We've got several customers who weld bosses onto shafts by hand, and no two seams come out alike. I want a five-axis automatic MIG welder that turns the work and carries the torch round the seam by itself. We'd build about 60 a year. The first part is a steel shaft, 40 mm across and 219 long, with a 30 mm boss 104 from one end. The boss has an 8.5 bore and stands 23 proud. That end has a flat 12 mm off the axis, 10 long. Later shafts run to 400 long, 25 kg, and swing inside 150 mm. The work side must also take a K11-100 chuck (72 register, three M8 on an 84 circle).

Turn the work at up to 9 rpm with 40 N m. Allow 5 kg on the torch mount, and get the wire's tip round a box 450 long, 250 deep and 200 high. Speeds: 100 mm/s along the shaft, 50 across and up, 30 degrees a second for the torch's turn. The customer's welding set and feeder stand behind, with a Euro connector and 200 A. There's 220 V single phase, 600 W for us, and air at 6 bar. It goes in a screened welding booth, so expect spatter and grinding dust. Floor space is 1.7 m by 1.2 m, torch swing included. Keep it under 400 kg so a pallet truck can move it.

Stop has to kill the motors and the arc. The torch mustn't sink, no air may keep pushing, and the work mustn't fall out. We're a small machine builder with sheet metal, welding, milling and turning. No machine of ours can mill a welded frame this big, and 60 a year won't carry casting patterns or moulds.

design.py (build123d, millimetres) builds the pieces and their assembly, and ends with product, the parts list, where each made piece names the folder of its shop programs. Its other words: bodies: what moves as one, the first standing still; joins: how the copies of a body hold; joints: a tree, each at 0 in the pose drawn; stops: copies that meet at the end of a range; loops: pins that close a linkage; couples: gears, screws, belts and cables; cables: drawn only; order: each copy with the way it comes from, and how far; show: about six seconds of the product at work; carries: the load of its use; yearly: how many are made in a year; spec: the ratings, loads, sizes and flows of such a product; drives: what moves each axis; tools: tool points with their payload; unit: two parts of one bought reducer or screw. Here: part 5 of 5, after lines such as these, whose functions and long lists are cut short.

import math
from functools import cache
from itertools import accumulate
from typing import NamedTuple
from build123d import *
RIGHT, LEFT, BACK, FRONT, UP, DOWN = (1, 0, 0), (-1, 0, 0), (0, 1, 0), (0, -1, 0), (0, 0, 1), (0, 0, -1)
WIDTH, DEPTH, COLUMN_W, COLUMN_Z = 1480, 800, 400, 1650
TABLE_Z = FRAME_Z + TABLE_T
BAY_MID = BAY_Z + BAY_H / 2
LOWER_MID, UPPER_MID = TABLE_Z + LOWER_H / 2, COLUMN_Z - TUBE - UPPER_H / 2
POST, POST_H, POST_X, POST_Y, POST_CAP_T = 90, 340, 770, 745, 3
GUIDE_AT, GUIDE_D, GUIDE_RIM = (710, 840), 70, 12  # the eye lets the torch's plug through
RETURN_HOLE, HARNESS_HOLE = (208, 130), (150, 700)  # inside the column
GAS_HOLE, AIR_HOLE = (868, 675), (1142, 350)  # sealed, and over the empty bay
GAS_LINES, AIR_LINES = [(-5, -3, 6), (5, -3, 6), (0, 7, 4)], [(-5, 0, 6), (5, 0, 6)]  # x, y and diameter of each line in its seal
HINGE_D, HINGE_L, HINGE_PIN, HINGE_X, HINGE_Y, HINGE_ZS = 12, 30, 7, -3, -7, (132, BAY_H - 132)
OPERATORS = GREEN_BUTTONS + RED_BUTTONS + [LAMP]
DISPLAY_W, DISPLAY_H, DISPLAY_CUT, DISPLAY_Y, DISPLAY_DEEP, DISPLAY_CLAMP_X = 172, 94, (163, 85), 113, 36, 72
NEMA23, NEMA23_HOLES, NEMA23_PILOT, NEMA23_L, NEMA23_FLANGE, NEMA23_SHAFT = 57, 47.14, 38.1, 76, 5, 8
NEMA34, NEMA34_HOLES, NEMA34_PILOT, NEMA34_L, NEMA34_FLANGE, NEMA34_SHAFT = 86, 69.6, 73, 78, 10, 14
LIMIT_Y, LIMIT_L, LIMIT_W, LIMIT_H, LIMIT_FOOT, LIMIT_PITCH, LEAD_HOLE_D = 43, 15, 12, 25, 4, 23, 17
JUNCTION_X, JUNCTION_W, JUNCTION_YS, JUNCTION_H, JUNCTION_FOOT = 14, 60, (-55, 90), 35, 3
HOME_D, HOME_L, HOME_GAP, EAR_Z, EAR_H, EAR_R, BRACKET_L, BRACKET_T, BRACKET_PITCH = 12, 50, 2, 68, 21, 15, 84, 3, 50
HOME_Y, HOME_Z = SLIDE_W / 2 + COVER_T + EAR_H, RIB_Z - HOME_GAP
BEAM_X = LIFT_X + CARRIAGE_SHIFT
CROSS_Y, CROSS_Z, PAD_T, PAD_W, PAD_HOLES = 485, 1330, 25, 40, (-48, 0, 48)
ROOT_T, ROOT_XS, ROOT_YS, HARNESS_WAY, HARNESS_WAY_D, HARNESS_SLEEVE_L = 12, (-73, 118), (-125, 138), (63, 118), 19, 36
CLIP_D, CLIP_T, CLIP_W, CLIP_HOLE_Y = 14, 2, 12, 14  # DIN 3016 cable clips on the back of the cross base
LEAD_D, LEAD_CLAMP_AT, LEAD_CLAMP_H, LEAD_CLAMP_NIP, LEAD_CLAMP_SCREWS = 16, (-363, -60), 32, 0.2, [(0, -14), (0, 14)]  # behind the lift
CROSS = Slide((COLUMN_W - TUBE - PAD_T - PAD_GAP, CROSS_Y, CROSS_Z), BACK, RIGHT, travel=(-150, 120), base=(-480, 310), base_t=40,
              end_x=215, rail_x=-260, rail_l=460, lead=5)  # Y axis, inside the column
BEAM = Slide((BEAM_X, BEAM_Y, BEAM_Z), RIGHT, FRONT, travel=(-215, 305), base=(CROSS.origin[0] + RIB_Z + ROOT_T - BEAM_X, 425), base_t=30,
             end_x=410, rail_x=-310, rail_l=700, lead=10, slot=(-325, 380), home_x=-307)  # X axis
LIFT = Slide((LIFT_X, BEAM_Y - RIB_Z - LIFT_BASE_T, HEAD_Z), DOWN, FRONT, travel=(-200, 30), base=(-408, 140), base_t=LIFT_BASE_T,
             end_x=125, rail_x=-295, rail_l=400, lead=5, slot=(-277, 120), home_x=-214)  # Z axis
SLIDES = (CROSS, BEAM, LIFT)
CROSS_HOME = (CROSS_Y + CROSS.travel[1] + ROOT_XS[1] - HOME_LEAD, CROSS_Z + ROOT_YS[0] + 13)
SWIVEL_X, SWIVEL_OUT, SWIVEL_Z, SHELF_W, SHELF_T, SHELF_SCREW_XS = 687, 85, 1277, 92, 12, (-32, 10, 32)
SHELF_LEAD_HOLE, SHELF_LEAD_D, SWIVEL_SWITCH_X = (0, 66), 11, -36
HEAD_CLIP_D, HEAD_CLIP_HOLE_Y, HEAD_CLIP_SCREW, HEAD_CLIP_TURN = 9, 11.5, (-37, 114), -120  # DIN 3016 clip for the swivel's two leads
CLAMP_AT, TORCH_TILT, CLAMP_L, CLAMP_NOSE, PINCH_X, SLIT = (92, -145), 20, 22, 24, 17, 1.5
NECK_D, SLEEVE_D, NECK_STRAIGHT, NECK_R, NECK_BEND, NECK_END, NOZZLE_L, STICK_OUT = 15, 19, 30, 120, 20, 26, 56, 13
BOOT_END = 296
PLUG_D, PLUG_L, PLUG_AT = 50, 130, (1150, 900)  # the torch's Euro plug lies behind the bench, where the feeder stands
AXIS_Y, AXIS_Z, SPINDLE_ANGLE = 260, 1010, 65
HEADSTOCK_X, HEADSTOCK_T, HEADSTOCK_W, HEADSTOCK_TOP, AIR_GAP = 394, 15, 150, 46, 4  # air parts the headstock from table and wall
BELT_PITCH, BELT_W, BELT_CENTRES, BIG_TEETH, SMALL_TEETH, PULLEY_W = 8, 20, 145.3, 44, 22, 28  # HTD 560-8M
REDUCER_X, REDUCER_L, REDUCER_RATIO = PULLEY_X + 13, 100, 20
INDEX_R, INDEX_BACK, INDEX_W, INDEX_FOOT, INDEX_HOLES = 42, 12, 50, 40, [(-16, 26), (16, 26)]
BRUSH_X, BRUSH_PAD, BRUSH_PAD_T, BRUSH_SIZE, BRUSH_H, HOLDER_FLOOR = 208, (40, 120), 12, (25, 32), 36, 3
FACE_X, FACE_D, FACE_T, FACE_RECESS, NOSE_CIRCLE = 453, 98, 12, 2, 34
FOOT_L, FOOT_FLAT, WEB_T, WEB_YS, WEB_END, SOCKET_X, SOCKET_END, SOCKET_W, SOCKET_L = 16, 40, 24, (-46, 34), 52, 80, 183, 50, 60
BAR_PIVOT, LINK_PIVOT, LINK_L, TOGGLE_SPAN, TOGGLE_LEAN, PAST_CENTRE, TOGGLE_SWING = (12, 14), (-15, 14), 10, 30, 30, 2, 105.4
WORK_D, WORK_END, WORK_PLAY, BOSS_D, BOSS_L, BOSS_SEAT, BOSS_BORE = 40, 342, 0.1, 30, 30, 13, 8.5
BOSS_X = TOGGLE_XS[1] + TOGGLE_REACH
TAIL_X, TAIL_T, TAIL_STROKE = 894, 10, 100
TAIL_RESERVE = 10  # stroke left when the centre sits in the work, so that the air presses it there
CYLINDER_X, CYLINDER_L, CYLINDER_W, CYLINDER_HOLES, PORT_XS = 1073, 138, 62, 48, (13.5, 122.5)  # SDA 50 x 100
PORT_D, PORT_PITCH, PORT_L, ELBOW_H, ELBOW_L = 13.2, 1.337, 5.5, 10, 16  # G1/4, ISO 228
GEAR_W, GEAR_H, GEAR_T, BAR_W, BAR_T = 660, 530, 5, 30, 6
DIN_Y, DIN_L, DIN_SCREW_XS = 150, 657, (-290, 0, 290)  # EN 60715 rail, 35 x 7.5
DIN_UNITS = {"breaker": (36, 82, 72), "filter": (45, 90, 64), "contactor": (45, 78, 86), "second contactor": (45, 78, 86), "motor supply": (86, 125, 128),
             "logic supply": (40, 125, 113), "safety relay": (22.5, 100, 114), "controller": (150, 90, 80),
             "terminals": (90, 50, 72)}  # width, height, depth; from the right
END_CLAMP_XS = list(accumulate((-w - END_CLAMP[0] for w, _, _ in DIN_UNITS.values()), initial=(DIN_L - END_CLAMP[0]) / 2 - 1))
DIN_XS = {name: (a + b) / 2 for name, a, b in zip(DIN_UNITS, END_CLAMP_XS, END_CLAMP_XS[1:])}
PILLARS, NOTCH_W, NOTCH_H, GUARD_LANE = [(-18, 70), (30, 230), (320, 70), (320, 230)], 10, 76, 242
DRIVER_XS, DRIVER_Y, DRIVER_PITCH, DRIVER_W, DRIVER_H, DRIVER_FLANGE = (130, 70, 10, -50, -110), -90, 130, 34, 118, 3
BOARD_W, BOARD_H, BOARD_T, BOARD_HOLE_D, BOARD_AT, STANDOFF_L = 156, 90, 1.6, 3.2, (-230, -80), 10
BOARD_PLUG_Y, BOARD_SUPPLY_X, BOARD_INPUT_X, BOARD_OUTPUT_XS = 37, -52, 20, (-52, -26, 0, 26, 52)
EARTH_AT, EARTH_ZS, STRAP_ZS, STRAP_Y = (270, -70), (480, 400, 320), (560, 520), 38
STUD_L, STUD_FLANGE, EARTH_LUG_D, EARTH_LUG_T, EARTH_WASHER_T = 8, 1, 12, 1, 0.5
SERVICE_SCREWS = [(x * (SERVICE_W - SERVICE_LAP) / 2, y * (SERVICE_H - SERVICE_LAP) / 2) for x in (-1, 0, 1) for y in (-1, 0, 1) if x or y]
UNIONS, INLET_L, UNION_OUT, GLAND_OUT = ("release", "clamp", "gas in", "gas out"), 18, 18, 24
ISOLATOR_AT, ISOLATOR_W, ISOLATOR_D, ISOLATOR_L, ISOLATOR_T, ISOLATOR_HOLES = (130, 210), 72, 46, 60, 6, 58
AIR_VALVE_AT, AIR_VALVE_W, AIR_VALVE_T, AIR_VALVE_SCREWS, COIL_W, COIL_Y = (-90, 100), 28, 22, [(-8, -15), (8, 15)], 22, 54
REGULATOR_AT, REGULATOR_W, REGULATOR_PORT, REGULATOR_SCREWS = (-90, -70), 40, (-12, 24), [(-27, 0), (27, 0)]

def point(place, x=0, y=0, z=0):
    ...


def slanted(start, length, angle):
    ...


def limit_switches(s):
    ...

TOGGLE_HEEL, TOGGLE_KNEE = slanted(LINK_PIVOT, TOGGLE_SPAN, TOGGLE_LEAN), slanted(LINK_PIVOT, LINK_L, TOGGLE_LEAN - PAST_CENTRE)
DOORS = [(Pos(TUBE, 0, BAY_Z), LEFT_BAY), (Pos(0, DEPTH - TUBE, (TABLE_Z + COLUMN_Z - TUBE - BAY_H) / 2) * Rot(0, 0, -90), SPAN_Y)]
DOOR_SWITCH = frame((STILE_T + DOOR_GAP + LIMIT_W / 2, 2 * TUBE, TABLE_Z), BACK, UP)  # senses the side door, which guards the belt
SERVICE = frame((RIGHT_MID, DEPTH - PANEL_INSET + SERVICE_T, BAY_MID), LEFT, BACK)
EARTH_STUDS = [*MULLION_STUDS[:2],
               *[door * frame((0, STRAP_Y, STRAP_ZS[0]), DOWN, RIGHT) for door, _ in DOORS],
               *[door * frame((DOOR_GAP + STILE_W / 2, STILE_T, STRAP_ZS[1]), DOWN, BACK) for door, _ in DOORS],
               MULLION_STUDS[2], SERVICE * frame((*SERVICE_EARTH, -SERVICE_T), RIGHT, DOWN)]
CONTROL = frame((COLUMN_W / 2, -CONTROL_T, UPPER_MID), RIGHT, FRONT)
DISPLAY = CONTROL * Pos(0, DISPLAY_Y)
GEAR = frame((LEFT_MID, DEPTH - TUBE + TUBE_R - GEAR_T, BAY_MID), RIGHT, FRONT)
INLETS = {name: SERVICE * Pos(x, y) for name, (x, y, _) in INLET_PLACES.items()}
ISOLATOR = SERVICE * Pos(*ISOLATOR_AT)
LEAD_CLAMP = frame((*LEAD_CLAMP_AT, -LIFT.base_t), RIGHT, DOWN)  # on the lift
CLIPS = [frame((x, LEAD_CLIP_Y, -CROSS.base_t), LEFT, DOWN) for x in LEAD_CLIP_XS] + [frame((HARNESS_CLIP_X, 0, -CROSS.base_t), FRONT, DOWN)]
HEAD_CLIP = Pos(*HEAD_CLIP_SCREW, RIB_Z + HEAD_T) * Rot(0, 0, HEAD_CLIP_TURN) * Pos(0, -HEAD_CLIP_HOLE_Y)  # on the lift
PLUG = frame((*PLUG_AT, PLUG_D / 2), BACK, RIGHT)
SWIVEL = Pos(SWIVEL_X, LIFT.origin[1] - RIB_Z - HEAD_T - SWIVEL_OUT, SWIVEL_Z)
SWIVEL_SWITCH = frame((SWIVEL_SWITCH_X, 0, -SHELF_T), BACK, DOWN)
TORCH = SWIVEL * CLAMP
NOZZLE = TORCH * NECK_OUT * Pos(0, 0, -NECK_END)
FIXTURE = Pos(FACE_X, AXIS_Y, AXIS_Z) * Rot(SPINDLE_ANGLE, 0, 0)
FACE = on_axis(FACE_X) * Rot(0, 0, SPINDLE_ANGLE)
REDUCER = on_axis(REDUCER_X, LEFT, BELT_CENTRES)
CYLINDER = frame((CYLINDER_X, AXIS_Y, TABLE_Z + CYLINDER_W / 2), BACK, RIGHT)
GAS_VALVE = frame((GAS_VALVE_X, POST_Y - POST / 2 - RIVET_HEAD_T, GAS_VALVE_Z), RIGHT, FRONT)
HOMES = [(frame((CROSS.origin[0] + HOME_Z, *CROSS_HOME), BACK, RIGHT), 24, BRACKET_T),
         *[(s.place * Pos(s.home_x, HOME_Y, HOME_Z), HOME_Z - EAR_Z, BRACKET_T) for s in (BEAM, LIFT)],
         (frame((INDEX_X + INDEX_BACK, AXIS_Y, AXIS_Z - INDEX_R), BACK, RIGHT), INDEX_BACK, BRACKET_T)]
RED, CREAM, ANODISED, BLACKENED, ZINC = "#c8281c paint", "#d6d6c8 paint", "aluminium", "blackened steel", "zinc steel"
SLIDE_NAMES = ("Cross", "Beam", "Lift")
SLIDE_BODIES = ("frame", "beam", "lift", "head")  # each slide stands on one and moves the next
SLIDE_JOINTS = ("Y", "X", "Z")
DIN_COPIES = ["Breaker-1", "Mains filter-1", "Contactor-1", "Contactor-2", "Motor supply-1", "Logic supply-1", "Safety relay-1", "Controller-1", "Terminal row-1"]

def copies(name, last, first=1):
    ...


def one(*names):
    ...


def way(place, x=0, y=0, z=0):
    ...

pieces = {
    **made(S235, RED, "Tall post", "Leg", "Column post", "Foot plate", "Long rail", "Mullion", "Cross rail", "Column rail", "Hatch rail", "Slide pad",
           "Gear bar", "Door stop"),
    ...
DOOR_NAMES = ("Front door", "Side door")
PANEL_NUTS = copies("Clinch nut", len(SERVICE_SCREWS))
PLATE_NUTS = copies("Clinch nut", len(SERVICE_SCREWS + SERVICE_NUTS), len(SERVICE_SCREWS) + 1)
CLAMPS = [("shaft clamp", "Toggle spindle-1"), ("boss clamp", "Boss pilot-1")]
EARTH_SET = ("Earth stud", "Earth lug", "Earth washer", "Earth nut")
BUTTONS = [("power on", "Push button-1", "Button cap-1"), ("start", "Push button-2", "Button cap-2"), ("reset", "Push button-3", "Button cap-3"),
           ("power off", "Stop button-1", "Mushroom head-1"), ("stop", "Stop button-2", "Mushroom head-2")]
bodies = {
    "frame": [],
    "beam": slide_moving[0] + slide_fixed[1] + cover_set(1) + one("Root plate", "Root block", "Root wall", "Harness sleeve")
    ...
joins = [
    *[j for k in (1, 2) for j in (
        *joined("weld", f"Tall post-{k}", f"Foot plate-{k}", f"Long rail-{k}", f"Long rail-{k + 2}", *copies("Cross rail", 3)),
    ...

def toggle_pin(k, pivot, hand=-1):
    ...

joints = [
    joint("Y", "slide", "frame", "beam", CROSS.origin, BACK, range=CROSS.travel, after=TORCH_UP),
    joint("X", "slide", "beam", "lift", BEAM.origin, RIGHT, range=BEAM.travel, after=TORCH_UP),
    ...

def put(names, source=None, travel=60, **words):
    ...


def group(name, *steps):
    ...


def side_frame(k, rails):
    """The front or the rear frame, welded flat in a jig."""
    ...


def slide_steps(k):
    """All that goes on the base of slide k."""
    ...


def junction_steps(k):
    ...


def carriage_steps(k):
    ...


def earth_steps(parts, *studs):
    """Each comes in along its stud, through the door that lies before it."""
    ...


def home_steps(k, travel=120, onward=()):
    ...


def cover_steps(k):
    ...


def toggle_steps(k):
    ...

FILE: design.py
def headstock_steps():
    """The headstock is built and its preload set on the bench; it is lowered in behind the wall, slid home, shimmed true and bolted down."""
    def from_above(names):
        return put(names, path=[(0, 0, 175), (-450, 0, 0)])

    return [group("housing", put("Spindle housing-1"), put("Taper cup-2", RIGHT), put("Taper cup-1", LEFT), put("Grease nipple-4", UP)),
            group("sole", put("Headstock sole-1"), put(copies("Sole dowel", 2), RIGHT), put(copies("Sole dowel", 4, 3), LEFT)),
            group("front end", put("Headstock plate-1"), put("Lip seal-1", LEFT), put("@sole", LEFT), put(copies("Housing screw", 7, 5), RIGHT)),
            group("rear end", put("Headstock plate-2"), put("Lip seal-2", RIGHT)),
            group("headstock", put("Spindle-1"), put("Taper cone-2", LEFT, 300), put("@housing", LEFT, 300), put("Taper cone-1", LEFT, 200),
                  put("Seal sleeve-1", LEFT, 200), put("@front end", RIGHT, 200), put(copies("Housing screw", 4), RIGHT),
                  put("@rear end", LEFT, 200), put(copies("Housing screw", 14, 8), LEFT, 200),
                  put("Preload nut-1", LEFT, 200), put("Preload nut-2", LEFT, 200), put("Return ring-1", LEFT, 200), put("Ring screw-1", way(FACE, y=1), 150)),
            from_above(copies("Headstock shim", 2)), from_above(copies("Headstock insulator", 2)),
            put("@headstock", path=[(-HEADSTOCK_T - 1, 0, 0), (0, 0, 20), (-500, 0, 0)]),
            *[from_above(copies(f"Headstock {part}", 4)) for part in ("bush", "washer", "bolt")]]


def service_steps():
    """The service plate is fitted out on the bench, and screwed on from outside."""
    return [group("service plate", put("Service plate-1"), put(PLATE_NUTS, FRONT), *earth_steps(EARTH_SET, 8),
                  put(one("Mains gland", "Valve gland", "Trigger socket", "Return socket", "Air valve", "Air regulator") + copies("Hose union", 4), BACK),
                  put(one("Socket nut", "Return nut") + copies("Gland nut", 2) + copies("Union nut", 4), FRONT), put(one("Isolator", "Isolator knob"), BACK, 150),
                  put(copies("Isolator screw", 4) + copies("Air valve screw", 2) + copies("Regulator screw", 2), BACK, 100)),
            put("@service plate", BACK, 200), put(copies("Service screw", len(SERVICE_SCREWS)), BACK, 200)]


def door_steps(k):
    name, door = DOOR_NAMES[k - 1], DOORS[k - 1][0]
    across, out, inward = way(door, x=1), way(door, y=-1), way(door, y=1)
    return [put(f"Door magnet-{k}", out),
            group(name, put(f"Hinge stile-{k}"), put(copies(f"{name} rail", 2), across), put(f"Handle stile-{k}", across), put(f"{name} panel-1", inward),
                  put(copies("Hinge socket", 2 * k, 2 * k - 1), out), *earth_steps(EARTH_SET, k + 4),
                  put(f"Bow handle-{k}", out), put(copies("Handle screw", 2 * k, 2 * k - 1), inward)),
            put(f"@{name}", turn={"at": point(door, HINGE_X, HINGE_Y), "axis": DOWN, "angle": 100}, path=[(0, 0, 25), way(door, y=-200)])]


MULLION_WAY = [(0, -300, 0), (-300, 0, 0), (0, -500, 0)]
EARTH_WAYS = [MULLION_WAY, MULLION_WAY, [(0, -100, 0)], [(-100, 0, 0)], [], [], MULLION_WAY, []]
order = [
    *side_frame(1, "Column rail"),
    put(copies("Cross rail", 10), BACK), put("Table-1", BACK, 900),
    group("rear frame", *side_frame(2, "Hatch rail"), put(copies("Gear bar", 2), FRONT)), put("@rear frame", BACK),
    put("Switch tab-1", RIGHT, 1200), put(one("Headstock bed", "Lead post"), RIGHT, 1300), put("Lead guide-1", UP, 500),
    put(one("Post strip", "Post brace"), RIGHT, 1200),
    group("inlet panel", put("Inlet panel-1"), put(PANEL_NUTS, FRONT)), put("@inlet panel", BACK, 200),
    put(["Wide panel-1", "Narrow panel-1"], DOWN, 200), put(["Wide panel-2", "Column panel-2"], BACK, 200),
    put(["Narrow panel-2", "Column panel-1", "Control plate-1", "Door stop-1", "Hinge pin-1", "Hinge pin-2"], FRONT),
    put(["End panel-1", "Door stop-2", "Hinge pin-3", "Hinge pin-4"], LEFT), put("End panel-2", RIGHT),
    put(one("Spindle wall", "Slotted wall"), path=[(100, 0, 0), (0, -900, 0)]), put("Roof-1", UP), *earth_steps(EARTH_SET[:1], 1, 2, 3, 4, 7),
    put(copies("Rivet nut", 4), BACK), put(copies("Rivet nut", 6, 5), FRONT, 800),
    put(copies("Post nut", 2), RIGHT, 1200), put(copies("Post screw", 2), RIGHT, 1200),
    put(["Table grommet-1", "Harness grommet-1"], path=[(0, 0, 30), (-400, 0, 0)]),
    put(one("Gas line grommet", "Air line grommet", "Guide grommet"), path=[(0, 0, 30), (0, -900, 0)]),

    *headstock_steps(),
    group("brush", put("Brush pad-1"), put("Brush holder-1", UP), put(copies("Holder screw", 2), UP, 80), put("Brush spring-1", UP), put("Brush-1", UP)),
    put("@brush", LEFT, 300), put(copies("Pad screw", 2), path=[(0, 0, 30), (-300, 0, 0)]),
    put("Key-1", path=[way(FACE, x=20), (-300, 0, 0)]), put("Spindle pulley-1", LEFT, 300), put("Set screw-2", path=[way(FACE, x=20), (-300, 0, 0)]),
    group("index screw", put("Index screw-1"), put("Index nut-1", RIGHT)), put("@index screw", LEFT, 300),
    group("spindle drive", put("Drive mount-1"), put(one("Reducer case", "Reducer output", "Reducer input"), RIGHT, 150), put(copies("Reducer screw", 4), LEFT),
          put(one("Spindle motor", "Spindle rotor"), RIGHT), put(copies("Motor bolt", 8, 5), RIGHT, 100), put("Hub screw-1", way(REDUCER, y=1))),
    put("@spindle drive", LEFT, 450), put(copies("Mount washer", 4), path=[(0, 0, 250), (-350, 0, 0)]),
    put(copies("Mount screw", 4), path=[(0, 0, 250), (-350, 0, 0)]),
    group("belt", put("Motor pulley-1"), put("Belt-1", path=[(0, 100, 0), (-60, 0, 0)])),
    put("@belt", LEFT, 300), put("Pulley washer-1", LEFT, 300), put("Lock washer-1", LEFT, 300), put("Pulley screw-1", LEFT, 300),
    group("index", put("Index bracket-1"), *home_steps(3)), put("@index", LEFT, 200), put(copies("Index bracket screw", 2), path=[(0, 0, 20), (-200, 0, 0)]),

    *home_steps(0, 1200, [(0, 0, 600)]),
    group("cross slide", put("Cross base-1"), put(copies("Leveller", 6), RIGHT), *slide_steps(0), *junction_steps(0), *carriage_steps(0)),
    put("@cross slide", path=[(-110, 0, 0), (0, 900, 0)]), put(copies("Cross washer", 6), LEFT, 100), put(copies("Cross bolt", 6), LEFT, 100),
    put(copies("Cable clip", len(CLIPS)), LEFT, 300), put(copies("Clip screw", len(CLIPS)), LEFT, 300),
    group("beam", put("Beam base-1"), *slide_steps(1), *carriage_steps(1), put(copies("Root dowel", 2), LEFT), put("Root plate-1", LEFT),
          put(copies("Root screw", 4), LEFT), put("Root block-1", BACK, 100), put(copies("Root screw", 8, 5), LEFT), put(copies("Root bolt", 4), BACK, 100),
          put("Harness sleeve-1", LEFT), *cover_steps(1)),
    put("@beam", RIGHT, 1200), put(copies("Beam bolt", 2), path=[(40, 0, 0), (0, -600, 0)]),
    put(copies("Beam bolt", 4, 3), path=[(40, 0, 0), (0, 600, 0)]), *junction_steps(1),
    group("lift", put("Lift base-1"), *slide_steps(2), *junction_steps(2)),
    put("@lift", FRONT, 500), put(copies("Lift bolt", 4), FRONT, 500), *carriage_steps(2), *cover_steps(2),
    put("Lead clamp-1", BACK, 500), put("Lead clamp-2", BACK, 500), put(copies("Lead clamp screw", 2), BACK, 500),
    group("head", put("Head plate-1"), put("Shelf-1", FRONT), put(copies("Shelf screw", 3), BACK)),
    put("@head", FRONT, 400), put(copies("Head bolt", 4), FRONT, 400),
    put("Limit switch-7", DOWN), put(copies("Switch screw", 14, 13), DOWN),
    put(one("Swivel motor", "Swivel rotor"), UP, 500), put(copies("Motor bolt", 4), UP, 500),
    put("Head clip-1", FRONT, 400), put("Head clip screw-1", FRONT, 400),
    group("neck", put("Swan neck-1"), put("Insulating sleeve-1", way(TORCH, z=1))),
    group("torch", put("Torch arm-1"), put("@neck", way(TORCH, z=-1)),
          put("Gas nozzle-1", way(NOZZLE, z=-1), 80), put(one("Torch body", "Torch grip", "Torch trigger", "Torch boot"), way(TORCH, z=1), 200),
          put("Pinch screw-1", FRONT)),
    put("@torch", path=[(0, 0, -30), (0, -400, 0)]), put("Hub pin-1", FRONT, 400), put("Set screw-1", LEFT, 12), put("Torch plug-1", BACK),

    put("Faceplate-1", path=[(30, 0, 0), (0, -400, 0)]), put(copies("Nose screw", 4), path=[(40, 0, 0), (0, -400, 0)]),
    group("fixture", put("Fixture body-1"), put("Drive pin-1", way(FIXTURE, y=-1), 100), put("Fixture foot-1", LEFT), put(copies("Web screw", 3), LEFT),
          put("Work shaft-1", RIGHT, 100), put("Work boss-1", way(FIXTURE, y=-1)), *toggle_steps(2)),
    put("@fixture", path=[(5, 0, 0), (0, 150, 0), (1100, 0, 0)]),
    *[put(name, path=[(35, 0, 0), *onward])
      for name, onward in zip(copies("Fixture bolt", 3), ([(0, -15, -25), (0, -400, 0)], [(0, 0, -30), (0, -400, 0)], [(0, 60, 0), (0, 0, 800)]))],
    *toggle_steps(1),
    put(copies("Tail track", 2), RIGHT, 700), put(copies("Track screw", 16), UP),
    put(["Tail bushing-1", "Tail bushing-3"], RIGHT, 700), put(["Tail bushing-2", "Tail bushing-4"], RIGHT, 700),
    group("cylinder", put(one("Air cylinder", "Piston rod")), put("Rod lug-1", LEFT), put("Rod screw-1", LEFT, 80), put(copies("Air elbow", 2), UP),
          put("Cylinder anchor-1", RIGHT), put(copies("Cylinder screw", 4), RIGHT)),
    put("@cylinder", RIGHT, 700), put(copies("Anchor screw", 2), UP, 900),
    group("tail", put("Tail sleeve-1"), put(["Tail bearing inner-1", "Tail bearing outer-1"], LEFT), put(["Tail bearing inner-2", "Tail bearing outer-2"], RIGHT),
          put("Tail centre-1", LEFT, 120), put("Centre nut-1", RIGHT), put("Tail riser-1", DOWN), put("Tail shim-1", DOWN),
          put("Tail insulator-1", DOWN), put("Tail plate-1", DOWN), *[put(copies(f"Riser {part}", 2), DOWN) for part in ("bush", "washer", "screw")]),
    put("@tail", path=[(12, 0, 0), (0, 0, 20), (0, -600, 0)]), put(copies("Bushing screw", 16) + copies("Lug screw", 2), UP),

    group("electrics", put("Gear plate-1"), put(["DIN rail-1"] + copies("Stepper driver", 5) + copies("Standoff", 6) + copies("Guard pillar", 4), FRONT),
          put("Earth lug-9", FRONT, 200), put("Earth washer-9", FRONT, 200), put("Earth screw-1", FRONT, 200),
          put(copies("DIN screw", 3) + copies("Driver screw", 10), FRONT, 200),
          put("Relay board-1", FRONT, 200), put(copies("Board screw", 6), FRONT, 200),
          put(DIN_COPIES, FRONT, 200), put(copies("End clamp", len(END_CLAMP_XS)), FRONT, 200)),
    put("@electrics", FRONT, 850), put(copies("Plate screw", 4), FRONT, 850), *earth_steps(EARTH_SET[1:], 1, 2, 3, 4, 7),
    put("Mains guard-1", FRONT, 850), put(copies("Guard screw", 4), FRONT, 850), *service_steps(),
    put("Gas valve-1", FRONT), put(copies("Gas valve screw", 2), FRONT),
    put(one("Display", "Display face", "Display glass"), FRONT), put(copies("Display clamp", 2), BACK), put(copies("Display screw", 2), BACK),
    *[put([body, cap], FRONT) for _, body, cap in BUTTONS], put("Alarm lamp-1", FRONT), put(copies("Ring nut", 6), BACK),
    put("Door switch-1", LEFT), put(copies("Door switch screw", 2), path=[(0, 0, 40), (-60, 0, 0)]),
    put("Hatch-1", BACK), put(copies("Hatch screw", 4), BACK),
    *door_steps(1), *door_steps(2),
]


# ---- Cables
def laid(d, *corners, body="frame", place=Location(), bend=3.3):
    """Points along straight runs whose corners are rounded to bend diameters."""
    spots = [Vector(point(place, *corner)) for corner in corners]
    ways = [(b - a).normalized() for a, b in zip(spots, spots[1:])]
    through = [(spots[0], ways[0])]
    for spot, before, after in zip(spots[1:], ways, ways[1:]):
        back = bend * d * math.tan(math.radians(before.get_angle(after)) / 2)
        through += [(spot - before * back, before), (spot + after * back, after)]
    return [[body, tuple(at), tuple(along)] for at, along in through + [(spots[-1], ways[-1])]]


def hung(body, *points):
    """Points of a free loop, each with its direction."""
    return [[body, at, tuple(Vector(along).normalized())] for at, along in points]


def cable(d, through, finish="black rubber"):
    return {"d": d, "finish": finish, "through": through}


def lead(d, *corners, finish="black rubber", **where):
    return cable(d, laid(d, *corners, **where), finish)


def gear(x, y, z):
    return point(GEAR, x, y, z)


def terminal(unit, side, dx, z):
    """A terminal on the top (side 1) or the bottom (-1) of a unit on the DIN rail, in the gear plate."""
    return DIN_XS[unit] + dx, DIN_Y + side * DIN_UNITS[unit][1] / 2, z


def jumper(d, a, b, lane, finish):
    """A lead on the gear plate that runs from a along the lane to b."""
    return lead(d, a, (a[0], lane, a[2]), (b[0], lane, b[2]), b, place=GEAR, finish=finish)

def board_lead(d, x, side, *onward):
    """From a plug at the relay board's upper (side 1) or lower (-1) edge."""
    x, y = BOARD_AT[0] + x, BOARD_AT[1] + side * BOARD_PLUG_Y
    return lead(d, gear(x, y, STANDOFF_L + BOARD_T), gear(x, y, 32), *onward, finish=GREY)


def riser(dx, dy, z):
    """From the terminal row straight up through the table."""
    x, y = HARNESS_HOLE[0] + dx, HARNESS_HOLE[1] + dy
    return (x, y, gear(*terminal("terminals", 1, 0, 0))[2]), (x, y, z)


def clipped(dx, dy, dz):
    """Up through the table, then forward along the cross base, dz above the middle of its two clips."""
    x, _, z = CLIP_EYES[0]
    return *riser(dx, dy, z + dz), (x, HARNESS_HOLE[1] + dy, z + dz), (x, PANEL_FORK[1], z + dz)


def gas_drop(line, z):
    """From the gas valve down the post, and through its seal in the table."""
    dx, dy, _ = GAS_LINES[line]
    x, y = GAS_HOLE[0] + dx, GAS_HOLE[1] + dy
    port, knee = (point(GAS_VALVE, dx, -drop, 24 - dy) for drop in (16, 92 - dx))
    return port, knee, (x, y, knee[2]), (x, y, z)


def inlet(name, before=60):
    return point(INLETS[name], z=-INLET_L - before), point(INLETS[name], z=-INLET_L)


def air_valve(dx, dy, z):
    return point(SERVICE, AIR_VALVE_AT[0] + dx, AIR_VALVE_AT[1] + dy, z)


def coil_lead(output, side, lane):
    """From the relay board along the lane, and out through the gland to the air valve's upper (side 1) or lower (-1) coil."""
    gland = [point(INLETS["valve"], 0, 2.2 * side, z) for z in (-90, GLAND_OUT + 20)]
    return board_lead(4, output, -1, gear(BOARD_AT[0] + output, lane, 32), gear(GEAR_W / 2, lane, 32), *gland,
                      air_valve(-50, side * COIL_Y, 20), air_valve(-COIL_W / 2, side * COIL_Y, 20))


def cylinder_hoses(k):
    """From the valve to its union outside; inside, a bight gives the cylinder its 200 of shift."""
    union, port, x = INLETS[UNIONS[k]], CYLINDER_X + PORT_XS[k], AIR_HOLE[0] + AIR_LINES[k][0]
    dy, bight = (8, -8)[k], (400, 380)[k]
    return [lead(6, air_valve(0, dy, AIR_VALVE_T), air_valve(0, dy, 55), point(union, z=55), point(union, z=UNION_OUT), finish=HOSE),
            lead(6, (port, AXIS_Y + ELBOW_L, ELBOW_Z), (port, AXIS_Y + 45, ELBOW_Z), (port, AXIS_Y + 45, HOSE_Z), (x, AIR_HOLE[1], HOSE_Z),
                 (x, AIR_HOLE[1], bight), (x, 550, bight), *inlet(UNIONS[k], 100))]


def regulator_port(dx):
    return point(SERVICE, REGULATOR_AT[0] + dx, REGULATOR_AT[1] + REGULATOR_PORT[0], REGULATOR_PORT[1])


def earth_lug(k, side):
    return point(EARTH_STUDS[k], side * EARTH_LUG_D / 2, 0, STUD_FLANGE + EARTH_LUG_T)


def door_strap(k):
    """Hangs in a loop that is long enough for the door's whole swing."""
    door, z = DOORS[k][0], STRAP_ZS[1] - 110
    *loop, (_, end, along) = laid(3, earth_lug(k + 2, 1), point(door, 12, 60, z), point(door, 46, 34, z), earth_lug(k + 4, 1), bend=5)
    return cable(3, loop + hung(DOOR_NAMES[k].lower(), (end, along)), EARTH)


def slide_leads(s, body):
    """Motor and overtravel switches, through the base to the junction box."""
    x, (near, far), where = s.motor_x + JUNCTION_X, limit_switches(s), {"body": body, "place": s.place}
    return [lead(6, (s.motor_x - 55, NEMA23 / 2, 20), (s.motor_x - 40, LIMIT_Y - 1, 20), (x - 2, LIMIT_Y - 1, 20), (x - 2, LIMIT_Y - 1, -s.base_t), **where),
            lead(3, (far[0] - LIMIT_L / 2, LIMIT_Y + 2, 12), (x + 4, LIMIT_Y + 2, 12), (x + 4, LIMIT_Y + 2, -s.base_t), **where),
            lead(3, (near[0] + LIMIT_L / 2, -LIMIT_Y, 12), (x, -LIMIT_Y, 12), (x, -LIMIT_Y, -s.base_t), **where)]


def swivel_lead(d, start, dy, side):
    """Flat on the head plate, clear of the swung torch; from its side of the clip it hangs under the beam and rises to the lift's junction box."""
    clip = LIFT.place * HEAD_CLIP
    eye = [(point(clip, x, side * (HEAD_CLIP_D - d) / 2, HEAD_CLIP_D / 2 + CLIP_T), way(clip, x=-1)) for x in (CLIP_W / 2, -CLIP_W / 2)]
    return cable(d, start + hung("head", ((732, 288 + dy, 1233), (2, 0, 1)), ((795 + dy, 309, 1300 - dy), (2, 0, 3)), ((846, 309, 1353 - dy), RIGHT), *eye)
                 + hung("lift", ((984, 405 + dy, 1262), (3, 4, -1)), ((1020 - dy, 530, 1262), (0, 1, 0)), ((1020 - dy, 600, 1340), (0, 0, 1)),
                        ((990 - dy, 590, 1450), (-2, -1, 2)), ((890, 495 + dy, 1482), (-3, -2, 0)), ((840, 440 + dy, 1503), (-1, 0, 0))))


BROWN, BLUE, GREY, EARTH, HOSE = "#6b3b22 plastic", "#23479a plastic", "grey plastic", "#9ab52a plastic", "#3a7fc8 plastic"
DRIVER_TOP, DRIVER_FOOT = DRIVER_Y + DRIVER_H / 2, DRIVER_Y - DRIVER_H / 2
ELBOW_Z, HOSE_Z = TABLE_Z + CYLINDER_W + ELBOW_H, TABLE_Z + 28
HARNESS_Y, HARNESS_Z = CROSS_Y + HARNESS_WAY[0], CROSS_Z + HARNESS_WAY[1]
CROSS_BOX = point(CROSS.place, CROSS.motor_x + JUNCTION_X, 0, -CROSS.base_t - JUNCTION_H)
CROSS_LANE = CROSS_BOX[0] - 25
CLIP_EYES = [point(CROSS.place * at, z=CLIP_D / 2 + CLIP_T) for at in CLIPS]
PANEL_FORK = (120, 200, 1280)
LEAD_GRIP = [point(LIFT.place * LEAD_CLAMP, x, 0, LEAD_CLAMP_H / 2) for x in (-45, 20)]
# Rails: 220 V 6 A from the gland through the main switch, which is worked and locked from outside, then breaker and filter under the guard;
#   48 V 7.5 A from the motor supply, which the two contactors feed in series; 24 V 5 A from the logic supply.
# Motors: drivers 1 to 5 (48 V, 6 A peak) feed Y, X, Z, C and A through the terminal row. Y has the cross harness and A its own lead; X, Z and C share the
#   beam harness, Z and C then the conduit, C then the hanging loop. All five encoders return to their drivers in the same cables, and a following error
#   halts every axis. The brakes of Z and A have two cores each in their motors' cables.
# Switches: six overtravel and five home switches reach the controller's inputs through the junction boxes, the same harnesses and the terminal row.
#   Home comes 13 (X), 20 (Y) and 31 (Z) before the overtravel switch. The arm's vane covers the swivel's switch from about -20 degrees to the end of the range.
# Relay board, 24 V, fused at 2 A: K1 lifts both brakes, K2 opens the gas valve, K3 and K4 hold the air valve's two coils,
#   K5 is the dry contact that starts the welding set. The tail closes only while start is held down; the controller then keeps K3 in for the cycle.
# Panel harness: display, buttons and lamp. Power off, stop and the door switch lie in both channels of the safety relay. It drops both contactors and the
#   relay board's supply: the 48 V goes, the brakes fall in, the arc goes out, and the air valve springs to its centre and vents both ends of the cylinder,
#   so the tail stops and can be pushed back by hand. Socket and clamps keep the work. Power on resets the relay only if both mirror contacts have closed.
# Earth: the mains lead ends on a stud of the frame; gear plate, service plate and doors have their own bonds.
# Air: filter-regulator and valve, which drain and exhaust outside, then unions and cylinder. Gas: union, gas valve, union, and on to the feeder.
# Welding current, 200 A: Euro plug, torch lead, work, spindle, return ring, brush, return socket. Headstock and tail are insulated from the frame, so no
#   bearing lies in any path. The welding set and its feeder stand apart, and the torch plugs straight onto the feed rolls.
cables = [
    # The clamp behind the lift takes the lead's pull: the arch before it is the slack for Z and C, the loop behind it that for X and Y
    cable(LEAD_D, hung("torch", (point(TORCH, z=BOOT_END), way(TORCH, z=1)), ((887, 218, 1487), (-1, -2, 12)))
          + hung("lift", ((834, 222, 1662), (-5, 3, 9)), ((722, 372, 1790), (-2, 4, 0)), *[(at, DOWN) for at in LEAD_GRIP],
                 ((694, 570, 1505), BACK), ((700, 800, 1570), (0, 4, 1)), ((705, 935, 1460), DOWN))
          + laid(LEAD_D, (*GUIDE_AT, TABLE_Z + POST_H + 10), (*GUIDE_AT, 400), (GUIDE_AT[0], PLUG_AT[1], PLUG_D / 2), point(PLUG), bend=12)),
    cable(18, hung("lift", (point(LIFT.place, LIFT.motor_x + 16, JUNCTION_YS[1], -LIFT.base_t - 22), RIGHT), ((955, 500, 1537), (3, 2, 0)),
                   ((1022, 572, 1465), DOWN))
          + hung("beam", ((942, 572, 1286), LEFT), ((720, 572, 1286), LEFT),
                 (point(BEAM.place, BEAM.motor_x + JUNCTION_X + JUNCTION_W / 2, -30, -BEAM.base_t - 20), LEFT))),
    cable(14, laid(14, *riser(0, 16, 1000), (*CLIP_EYES[2][:2], 1200), (*CLIP_EYES[2][:2], CROSS_Z + CLIP_W))
          + hung("frame", ((217, 737, 1472), (-3, -1, 4))) + hung("beam", ((160, 589, 1522), (3, -5, -2)))  # slack for Y
          + laid(14, (350, HARNESS_Y, HARNESS_Z), (BEAM_X + BEAM.motor_x + JUNCTION_X - JUNCTION_W / 2, HARNESS_Y, HARNESS_Z), body="beam")),
    swivel_lead(6, laid(6, (0, NEMA34 / 2, 40), (0, SHELF_LEAD_HOLE[1], 40), (0, SHELF_LEAD_HOLE[1], -SHELF_T - 4), body="head", place=SWIVEL), 0, -1),
    swivel_lead(3, laid(3, (LIMIT_L / 2, 0, 14), (24, 0, 14), body="head", place=SWIVEL * SWIVEL_SWITCH), 5, 1),
    *[c for s, body in zip(SLIDES, SLIDE_BODIES) for c in slide_leads(s, body)],
    lead(4, point(HOMES[0][0], z=-HOME_L), (CROSS_LANE, *CROSS_HOME), (CROSS_LANE, CROSS_BOX[1], CROSS_HOME[1]), (CROSS_LANE, CROSS_BOX[1], CROSS_Z - 40),
         (*CROSS_BOX[:2], CROSS_Z - 40)),
    lead(4, (BEAM.home_x, HOME_Y, HOME_Z - HOME_L), (BEAM.home_x, HOME_Y, -57), (BEAM.home_x, 40, -57),
         (BEAM.motor_x + JUNCTION_X - JUNCTION_W / 2, 40, -57), body="beam", place=BEAM.place),
    lead(4, (LIFT.home_x, HOME_Y, HOME_Z - HOME_L), (LIFT.home_x, HOME_Y, -22), (LIFT.home_x, JUNCTION_YS[1], -22), body="lift", place=LIFT.place),
    lead(9, *riser(2, -8, CROSS_Z), (HARNESS_HOLE[0] + 2, *CROSS_BOX[1:]), CROSS_BOX),
    lead(7, *riser(16, 0, AXIS_Z), (315, 560, AXIS_Z), (315, AXIS_Y + BELT_CENTRES + NEMA34 / 2, AXIS_Z)),
    lead(4, *riser(-6, -18, AXIS_Z - INDEX_R), (34, 600, AXIS_Z - INDEX_R), (34, AXIS_Y, AXIS_Z - INDEX_R), point(HOMES[3][0], z=-HOME_L)),
    lead(3, *riser(-16, -16, TABLE_Z + 18), point(DOOR_SWITCH, 500, 0, 18), point(DOOR_SWITCH, LIMIT_L / 2, 0, 18)),
    lead(6, *clipped(-22, 2, 4), (CLIP_EYES[0][0], PANEL_FORK[1], UPPER_MID + DISPLAY_Y), point(DISPLAY, z=-80),
         point(DISPLAY, z=-DISPLAY_DEEP), finish=GREY),
    lead(8, *clipped(-12, 2, -3), (*PANEL_FORK[:2], CLIP_EYES[0][2] - 3), PANEL_FORK, finish=GREY),
    *[lead(3, PANEL_FORK, (*PANEL_FORK[:2], UPPER_MID + y), point(CONTROL, x, y, -75), point(CONTROL, x, y, -42), finish=GREY) for x, y in OPERATORS],
    lead(12, (BRUSH_X, AXIS_Y - BRUSH_SIZE[1] / 2, 952), (*RETURN_HOLE, 952), (*RETURN_HOLE, point(INLETS["return"])[2]), *inlet("return", 400)),
    lead(9, point(INLETS["mains"], z=GLAND_OUT), inlet("mains", 92)[0], point(INLETS["mains"], 0, 300, -110), point(ISOLATOR, -10, 0, -110),
         point(ISOLATOR, -10, 0, -ISOLATOR_L)),
    lead(9, point(ISOLATOR, 10, 0, -ISOLATOR_L), point(ISOLATOR, 10, 0, -160), gear(390, -20, 110), gear(DIN_XS["breaker"], -20, 44),
         gear(*terminal("breaker", -1, 0, 44))),
    lead(3, point(INLETS["mains"], 0, 215, -110), point(EARTH_STUDS[0], 50, 0, 20), earth_lug(0, 1), finish=EARTH),
    lead(3, earth_lug(1, -1), point(EARTH_STUDS[1], -50, 0, 20), gear(EARTH_AT[0] + EARTH_LUG_D / 2, EARTH_AT[1], 1.5), finish=EARTH),
    lead(3, earth_lug(6, 1), point(EARTH_STUDS[6], 110, -60, 20), point(EARTH_STUDS[7], 40, 0, 10), earth_lug(7, 1), finish=EARTH),
    door_strap(0), door_strap(1),
    jumper(5, terminal("breaker", 1, 0, 40), terminal("filter", 1, 8, 40), 222, BROWN),
    jumper(5, terminal("filter", -1, -8, 40), terminal("contactor", -1, 8, 40), 80, BROWN),
    jumper(5, terminal("filter", -1, 8, 50), terminal("logic supply", -1, 4, 50), 56, BROWN),
    jumper(5, terminal("contactor", 1, 0, 60), terminal("second contactor", 1, 0, 60), 222, BROWN),
    jumper(5, terminal("second contactor", -1, 0, 60), terminal("motor supply", -1, 30, 60), 68, BROWN),
    jumper(4, terminal("contactor", 1, 12, 20), terminal("safety relay", 1, 4, 20), GUARD_LANE, BLUE),
    jumper(4, terminal("second contactor", 1, 12, 30), terminal("safety relay", 1, 4, 30), GUARD_LANE, BLUE),
    jumper(6, terminal("safety relay", 1, -5, 20), terminal("terminals", 1, 36, 20), 226, BLUE),
    jumper(4, terminal("logic supply", 1, -4, 60), terminal("controller", 1, 55, 60), GUARD_LANE, BLUE),
    jumper(4, terminal("logic supply", 1, 8, 40), terminal("terminals", 1, 36, 40), GUARD_LANE, BLUE),
    jumper(6, terminal("controller", 1, -40, 60), terminal("terminals", 1, 36, 60), 220, GREY),
    jumper(5, terminal("motor supply", -1, 0, 66), (DRIVER_XS[0] + 4, DRIVER_TOP, 66), 12, RED),
    *[jumper(5, (a - 10, DRIVER_TOP, 66), (b + 4, DRIVER_TOP, 66), -8, RED) for a, b in zip(DRIVER_XS, DRIVER_XS[1:])],
    *[jumper(4, terminal("controller", -1, 60 - 15 * k, 24), (x, DRIVER_TOP, 24), 26 - 9 * k, GREY) for k, x in enumerate(DRIVER_XS)],
    *[jumper(7, (x, DRIVER_FOOT, 56), terminal("terminals", -1, 36 - 12 * k, 56), -176 - 9 * k, "black rubber") for k, x in enumerate(DRIVER_XS[::-1])],
    board_lead(4, BOARD_SUPPLY_X, 1, gear(*terminal("terminals", -1, -10, 32))),
    board_lead(5, BOARD_INPUT_X, 1, gear(*terminal("controller", -1, -67, 32))),
    board_lead(3, BOARD_OUTPUT_XS[0], -1, gear(-314, -118, 32), gear(*terminal("terminals", -1, -41, 32))),
    board_lead(4, BOARD_OUTPUT_XS[1], -1, gear(-256, -246, 32), *gas_drop(2, BAY_MID - 246)[::-1]),
    coil_lead(BOARD_OUTPUT_XS[2], -1, -236),
    coil_lead(BOARD_OUTPUT_XS[3], 1, -226),
    board_lead(4, BOARD_OUTPUT_XS[4], -1, gear(-178, -300, 8), gear(560, -300, 30), *inlet("trigger", 40)),
    lead(6, *gas_drop(0, 320), point(INLETS["gas in"], 0, 55, -140), *inlet("gas in", 122)),
    lead(6, *gas_drop(1, 340), point(INLETS["gas out"], 0, 75, -140), *inlet("gas out", 122)),
    lead(6, regulator_port(REGULATOR_W / 2), regulator_port(45), air_valve(45, 0, 11), air_valve(AIR_VALVE_W / 2, 0, 11), finish=HOSE),
    *cylinder_hoses(0), *cylinder_hoses(1),
]

# ---- The seam round the boss is welded in two halves, both with the torch on the near side: the spindle rolls the far half toward it
WIRE_TIP, BOSS_UP = point(NOZZLE, z=-NOZZLE_L - STICK_OUT), -90 - SPINDLE_ANGLE
SEAM_STEP, CLAMP_ROLL, CLAMP_SECTOR, LIFTED = 15, 40, 75, 120  # toward the clamp the work rolls aside, so that the nozzle passes beside the bar


def on_seam(bearing, side):
    """The axes with the wire on the near (side -1) or far (1) half of the seam, so many degrees round from the tail."""
    x, y = slanted((0, 0), BOSS_D / 2, side * bearing)
    across = math.degrees(math.atan(math.tan(math.radians(TORCH_TILT + NECK_BEND)) * y / (BOSS_D / 2)))
    roll = side * max(0, 2 * across, min(CLAMP_ROLL, bearing + CLAMP_SECTOR - 180))
    spot = point(Pos(FACE_X + BOSS_X, AXIS_Y, AXIS_Z) * Rot(roll, 0, 0), x, y, math.sqrt((WORK_D / 2) ** 2 - y ** 2))
    return {**{axis: round(a - b, 1) for axis, a, b in zip("XYZ", spot, WIRE_TIP)}, "C": -bearing, "A": round(BOSS_UP + roll, 1)}


def half_seam(side):
    start, *rest = [on_seam(bearing, side) for bearing in range(0, 181, SEAM_STEP)]
    return [{"move": {**start, "Z": LIFTED}, "seconds": 0.7}, {"move": start, "seconds": 0.3},
            *[{"move": axes, "seconds": 0.12, "steady": True} for axes in rest], {"move": {"Z": LIFTED}, "seconds": 0.3}]


product = {
    "name": "Five-axis rotary welding machine",
    "yearly": 60,
    "pieces": pieces,
    "bodies": bodies,
    "joins": joins,
    "joints": joints,
    "loops": [{"between": [f"{name} link", name], **toggle_pin(k, TOGGLE_KNEE)} for k, (name, _) in enumerate(CLAMPS, 1)],
    "stops": [*[{"joint": name.lower(), "at": 0, "between": [f"Handle stile-{k}", f"Door magnet-{k}"]} for k, name in enumerate(DOOR_NAMES, 1)],
              *[{"joint": name, "at": at, "between": [f"Toggle handle-{k}", f"Toggle base-{k}"]} for k, (name, _) in enumerate(CLAMPS, 1) for at in (0, TOGGLE_SWING)]],
    "couples": [
        *[{"follows": f"{j} screw", "drive": j, "ratio": hand * 360 / s.lead, "between": one(f"{n} ball screw", f"{n} ball nut"), "unit": True}
          for j, n, s, hand in zip(SLIDE_JOINTS, SLIDE_NAMES, SLIDES, (-1, -1, 1))],
        {"follows": "pinion", "drive": "A", "between": ["Motor pulley-1", "Spindle pulley-1"], "belt": "Belt-1"},
        {"follows": "spindle rotor", "drive": "pinion", "ratio": REDUCER_RATIO, "between": ["Reducer input-1", "Reducer output-1"], "unit": True},
    ],
    # The slides' steppers give 1.2 N m at 600 rpm and 2 N m at rest, through ball screws of 90%. The spindle's driver is set to the current
    # that its belt bears. The tail is rated at the regulator's 1.8 bar, and peaks at 6 bar
    "drives": [
        {"joint": "Y", "by": one("Cross motor", "Cross rotor"), "rated": 1350, "peak": 2250, "speed": 50},
        {"joint": "X", "by": one("Beam motor", "Beam rotor"), "rated": 675, "peak": 1125, "speed": 100},
        {"joint": "Z", "by": one("Lift motor", "Lift rotor"), "rated": 1350, "peak": 2250, "speed": 50, "brake": True},
        {"joint": "C", "by": one("Swivel motor", "Swivel rotor"), "rated": 3.2, "peak": 4.5, "speed": 30},
        {"joint": "A", "by": one("Spindle motor", "Spindle rotor"), "rated": 40, "peak": 60, "speed": 54, "brake": True},
        {"joint": "tail", "by": one("Air cylinder", "Piston rod"), "rated": 355, "peak": 1180, "speed": 100},
    ],
    "tools": [{"on": "Torch arm-1", "at": WIRE_TIP, "payload_kg": 5},
              {"on": "Fixture body-1", "at": point(FIXTURE, SOCKET_END), "payload_kg": 25}],
    "carries": [{"on": ["Fixture body-1"], "newtons": 250}],
    "cables": cables,
    "order": order,
    "show": [
        {"move": {"Z": LIFTED}, "seconds": 0.5},
        *half_seam(-1), *half_seam(1),
        {"move": {"X": 290, "Y": -140, "Z": 190, "C": 0, "A": BOSS_UP + 45, "tail": TAIL_STROKE - TAIL_RESERVE}, "seconds": 1.2},
        {"move": {name: TOGGLE_SWING for name, _ in CLAMPS}, "seconds": 0.6},
    ],
    "spec": {"grams": 300000,
             "size": [WIDTH, None, None],  # over the frame, without the side door's handle
             "volts": 220, "watts": 600,
             "flows": [{"of": "air", "bar": 6, "in": (CYLINDER_X + x, AXIS_Y + ELBOW_L - 2, ELBOW_Z), "out": point(CYLINDER, 0, 18, z), "bore": 2}
                       for x, z in zip(PORT_XS, (PORT_XS[0] + 3, PORT_XS[1] - 3))]},
}
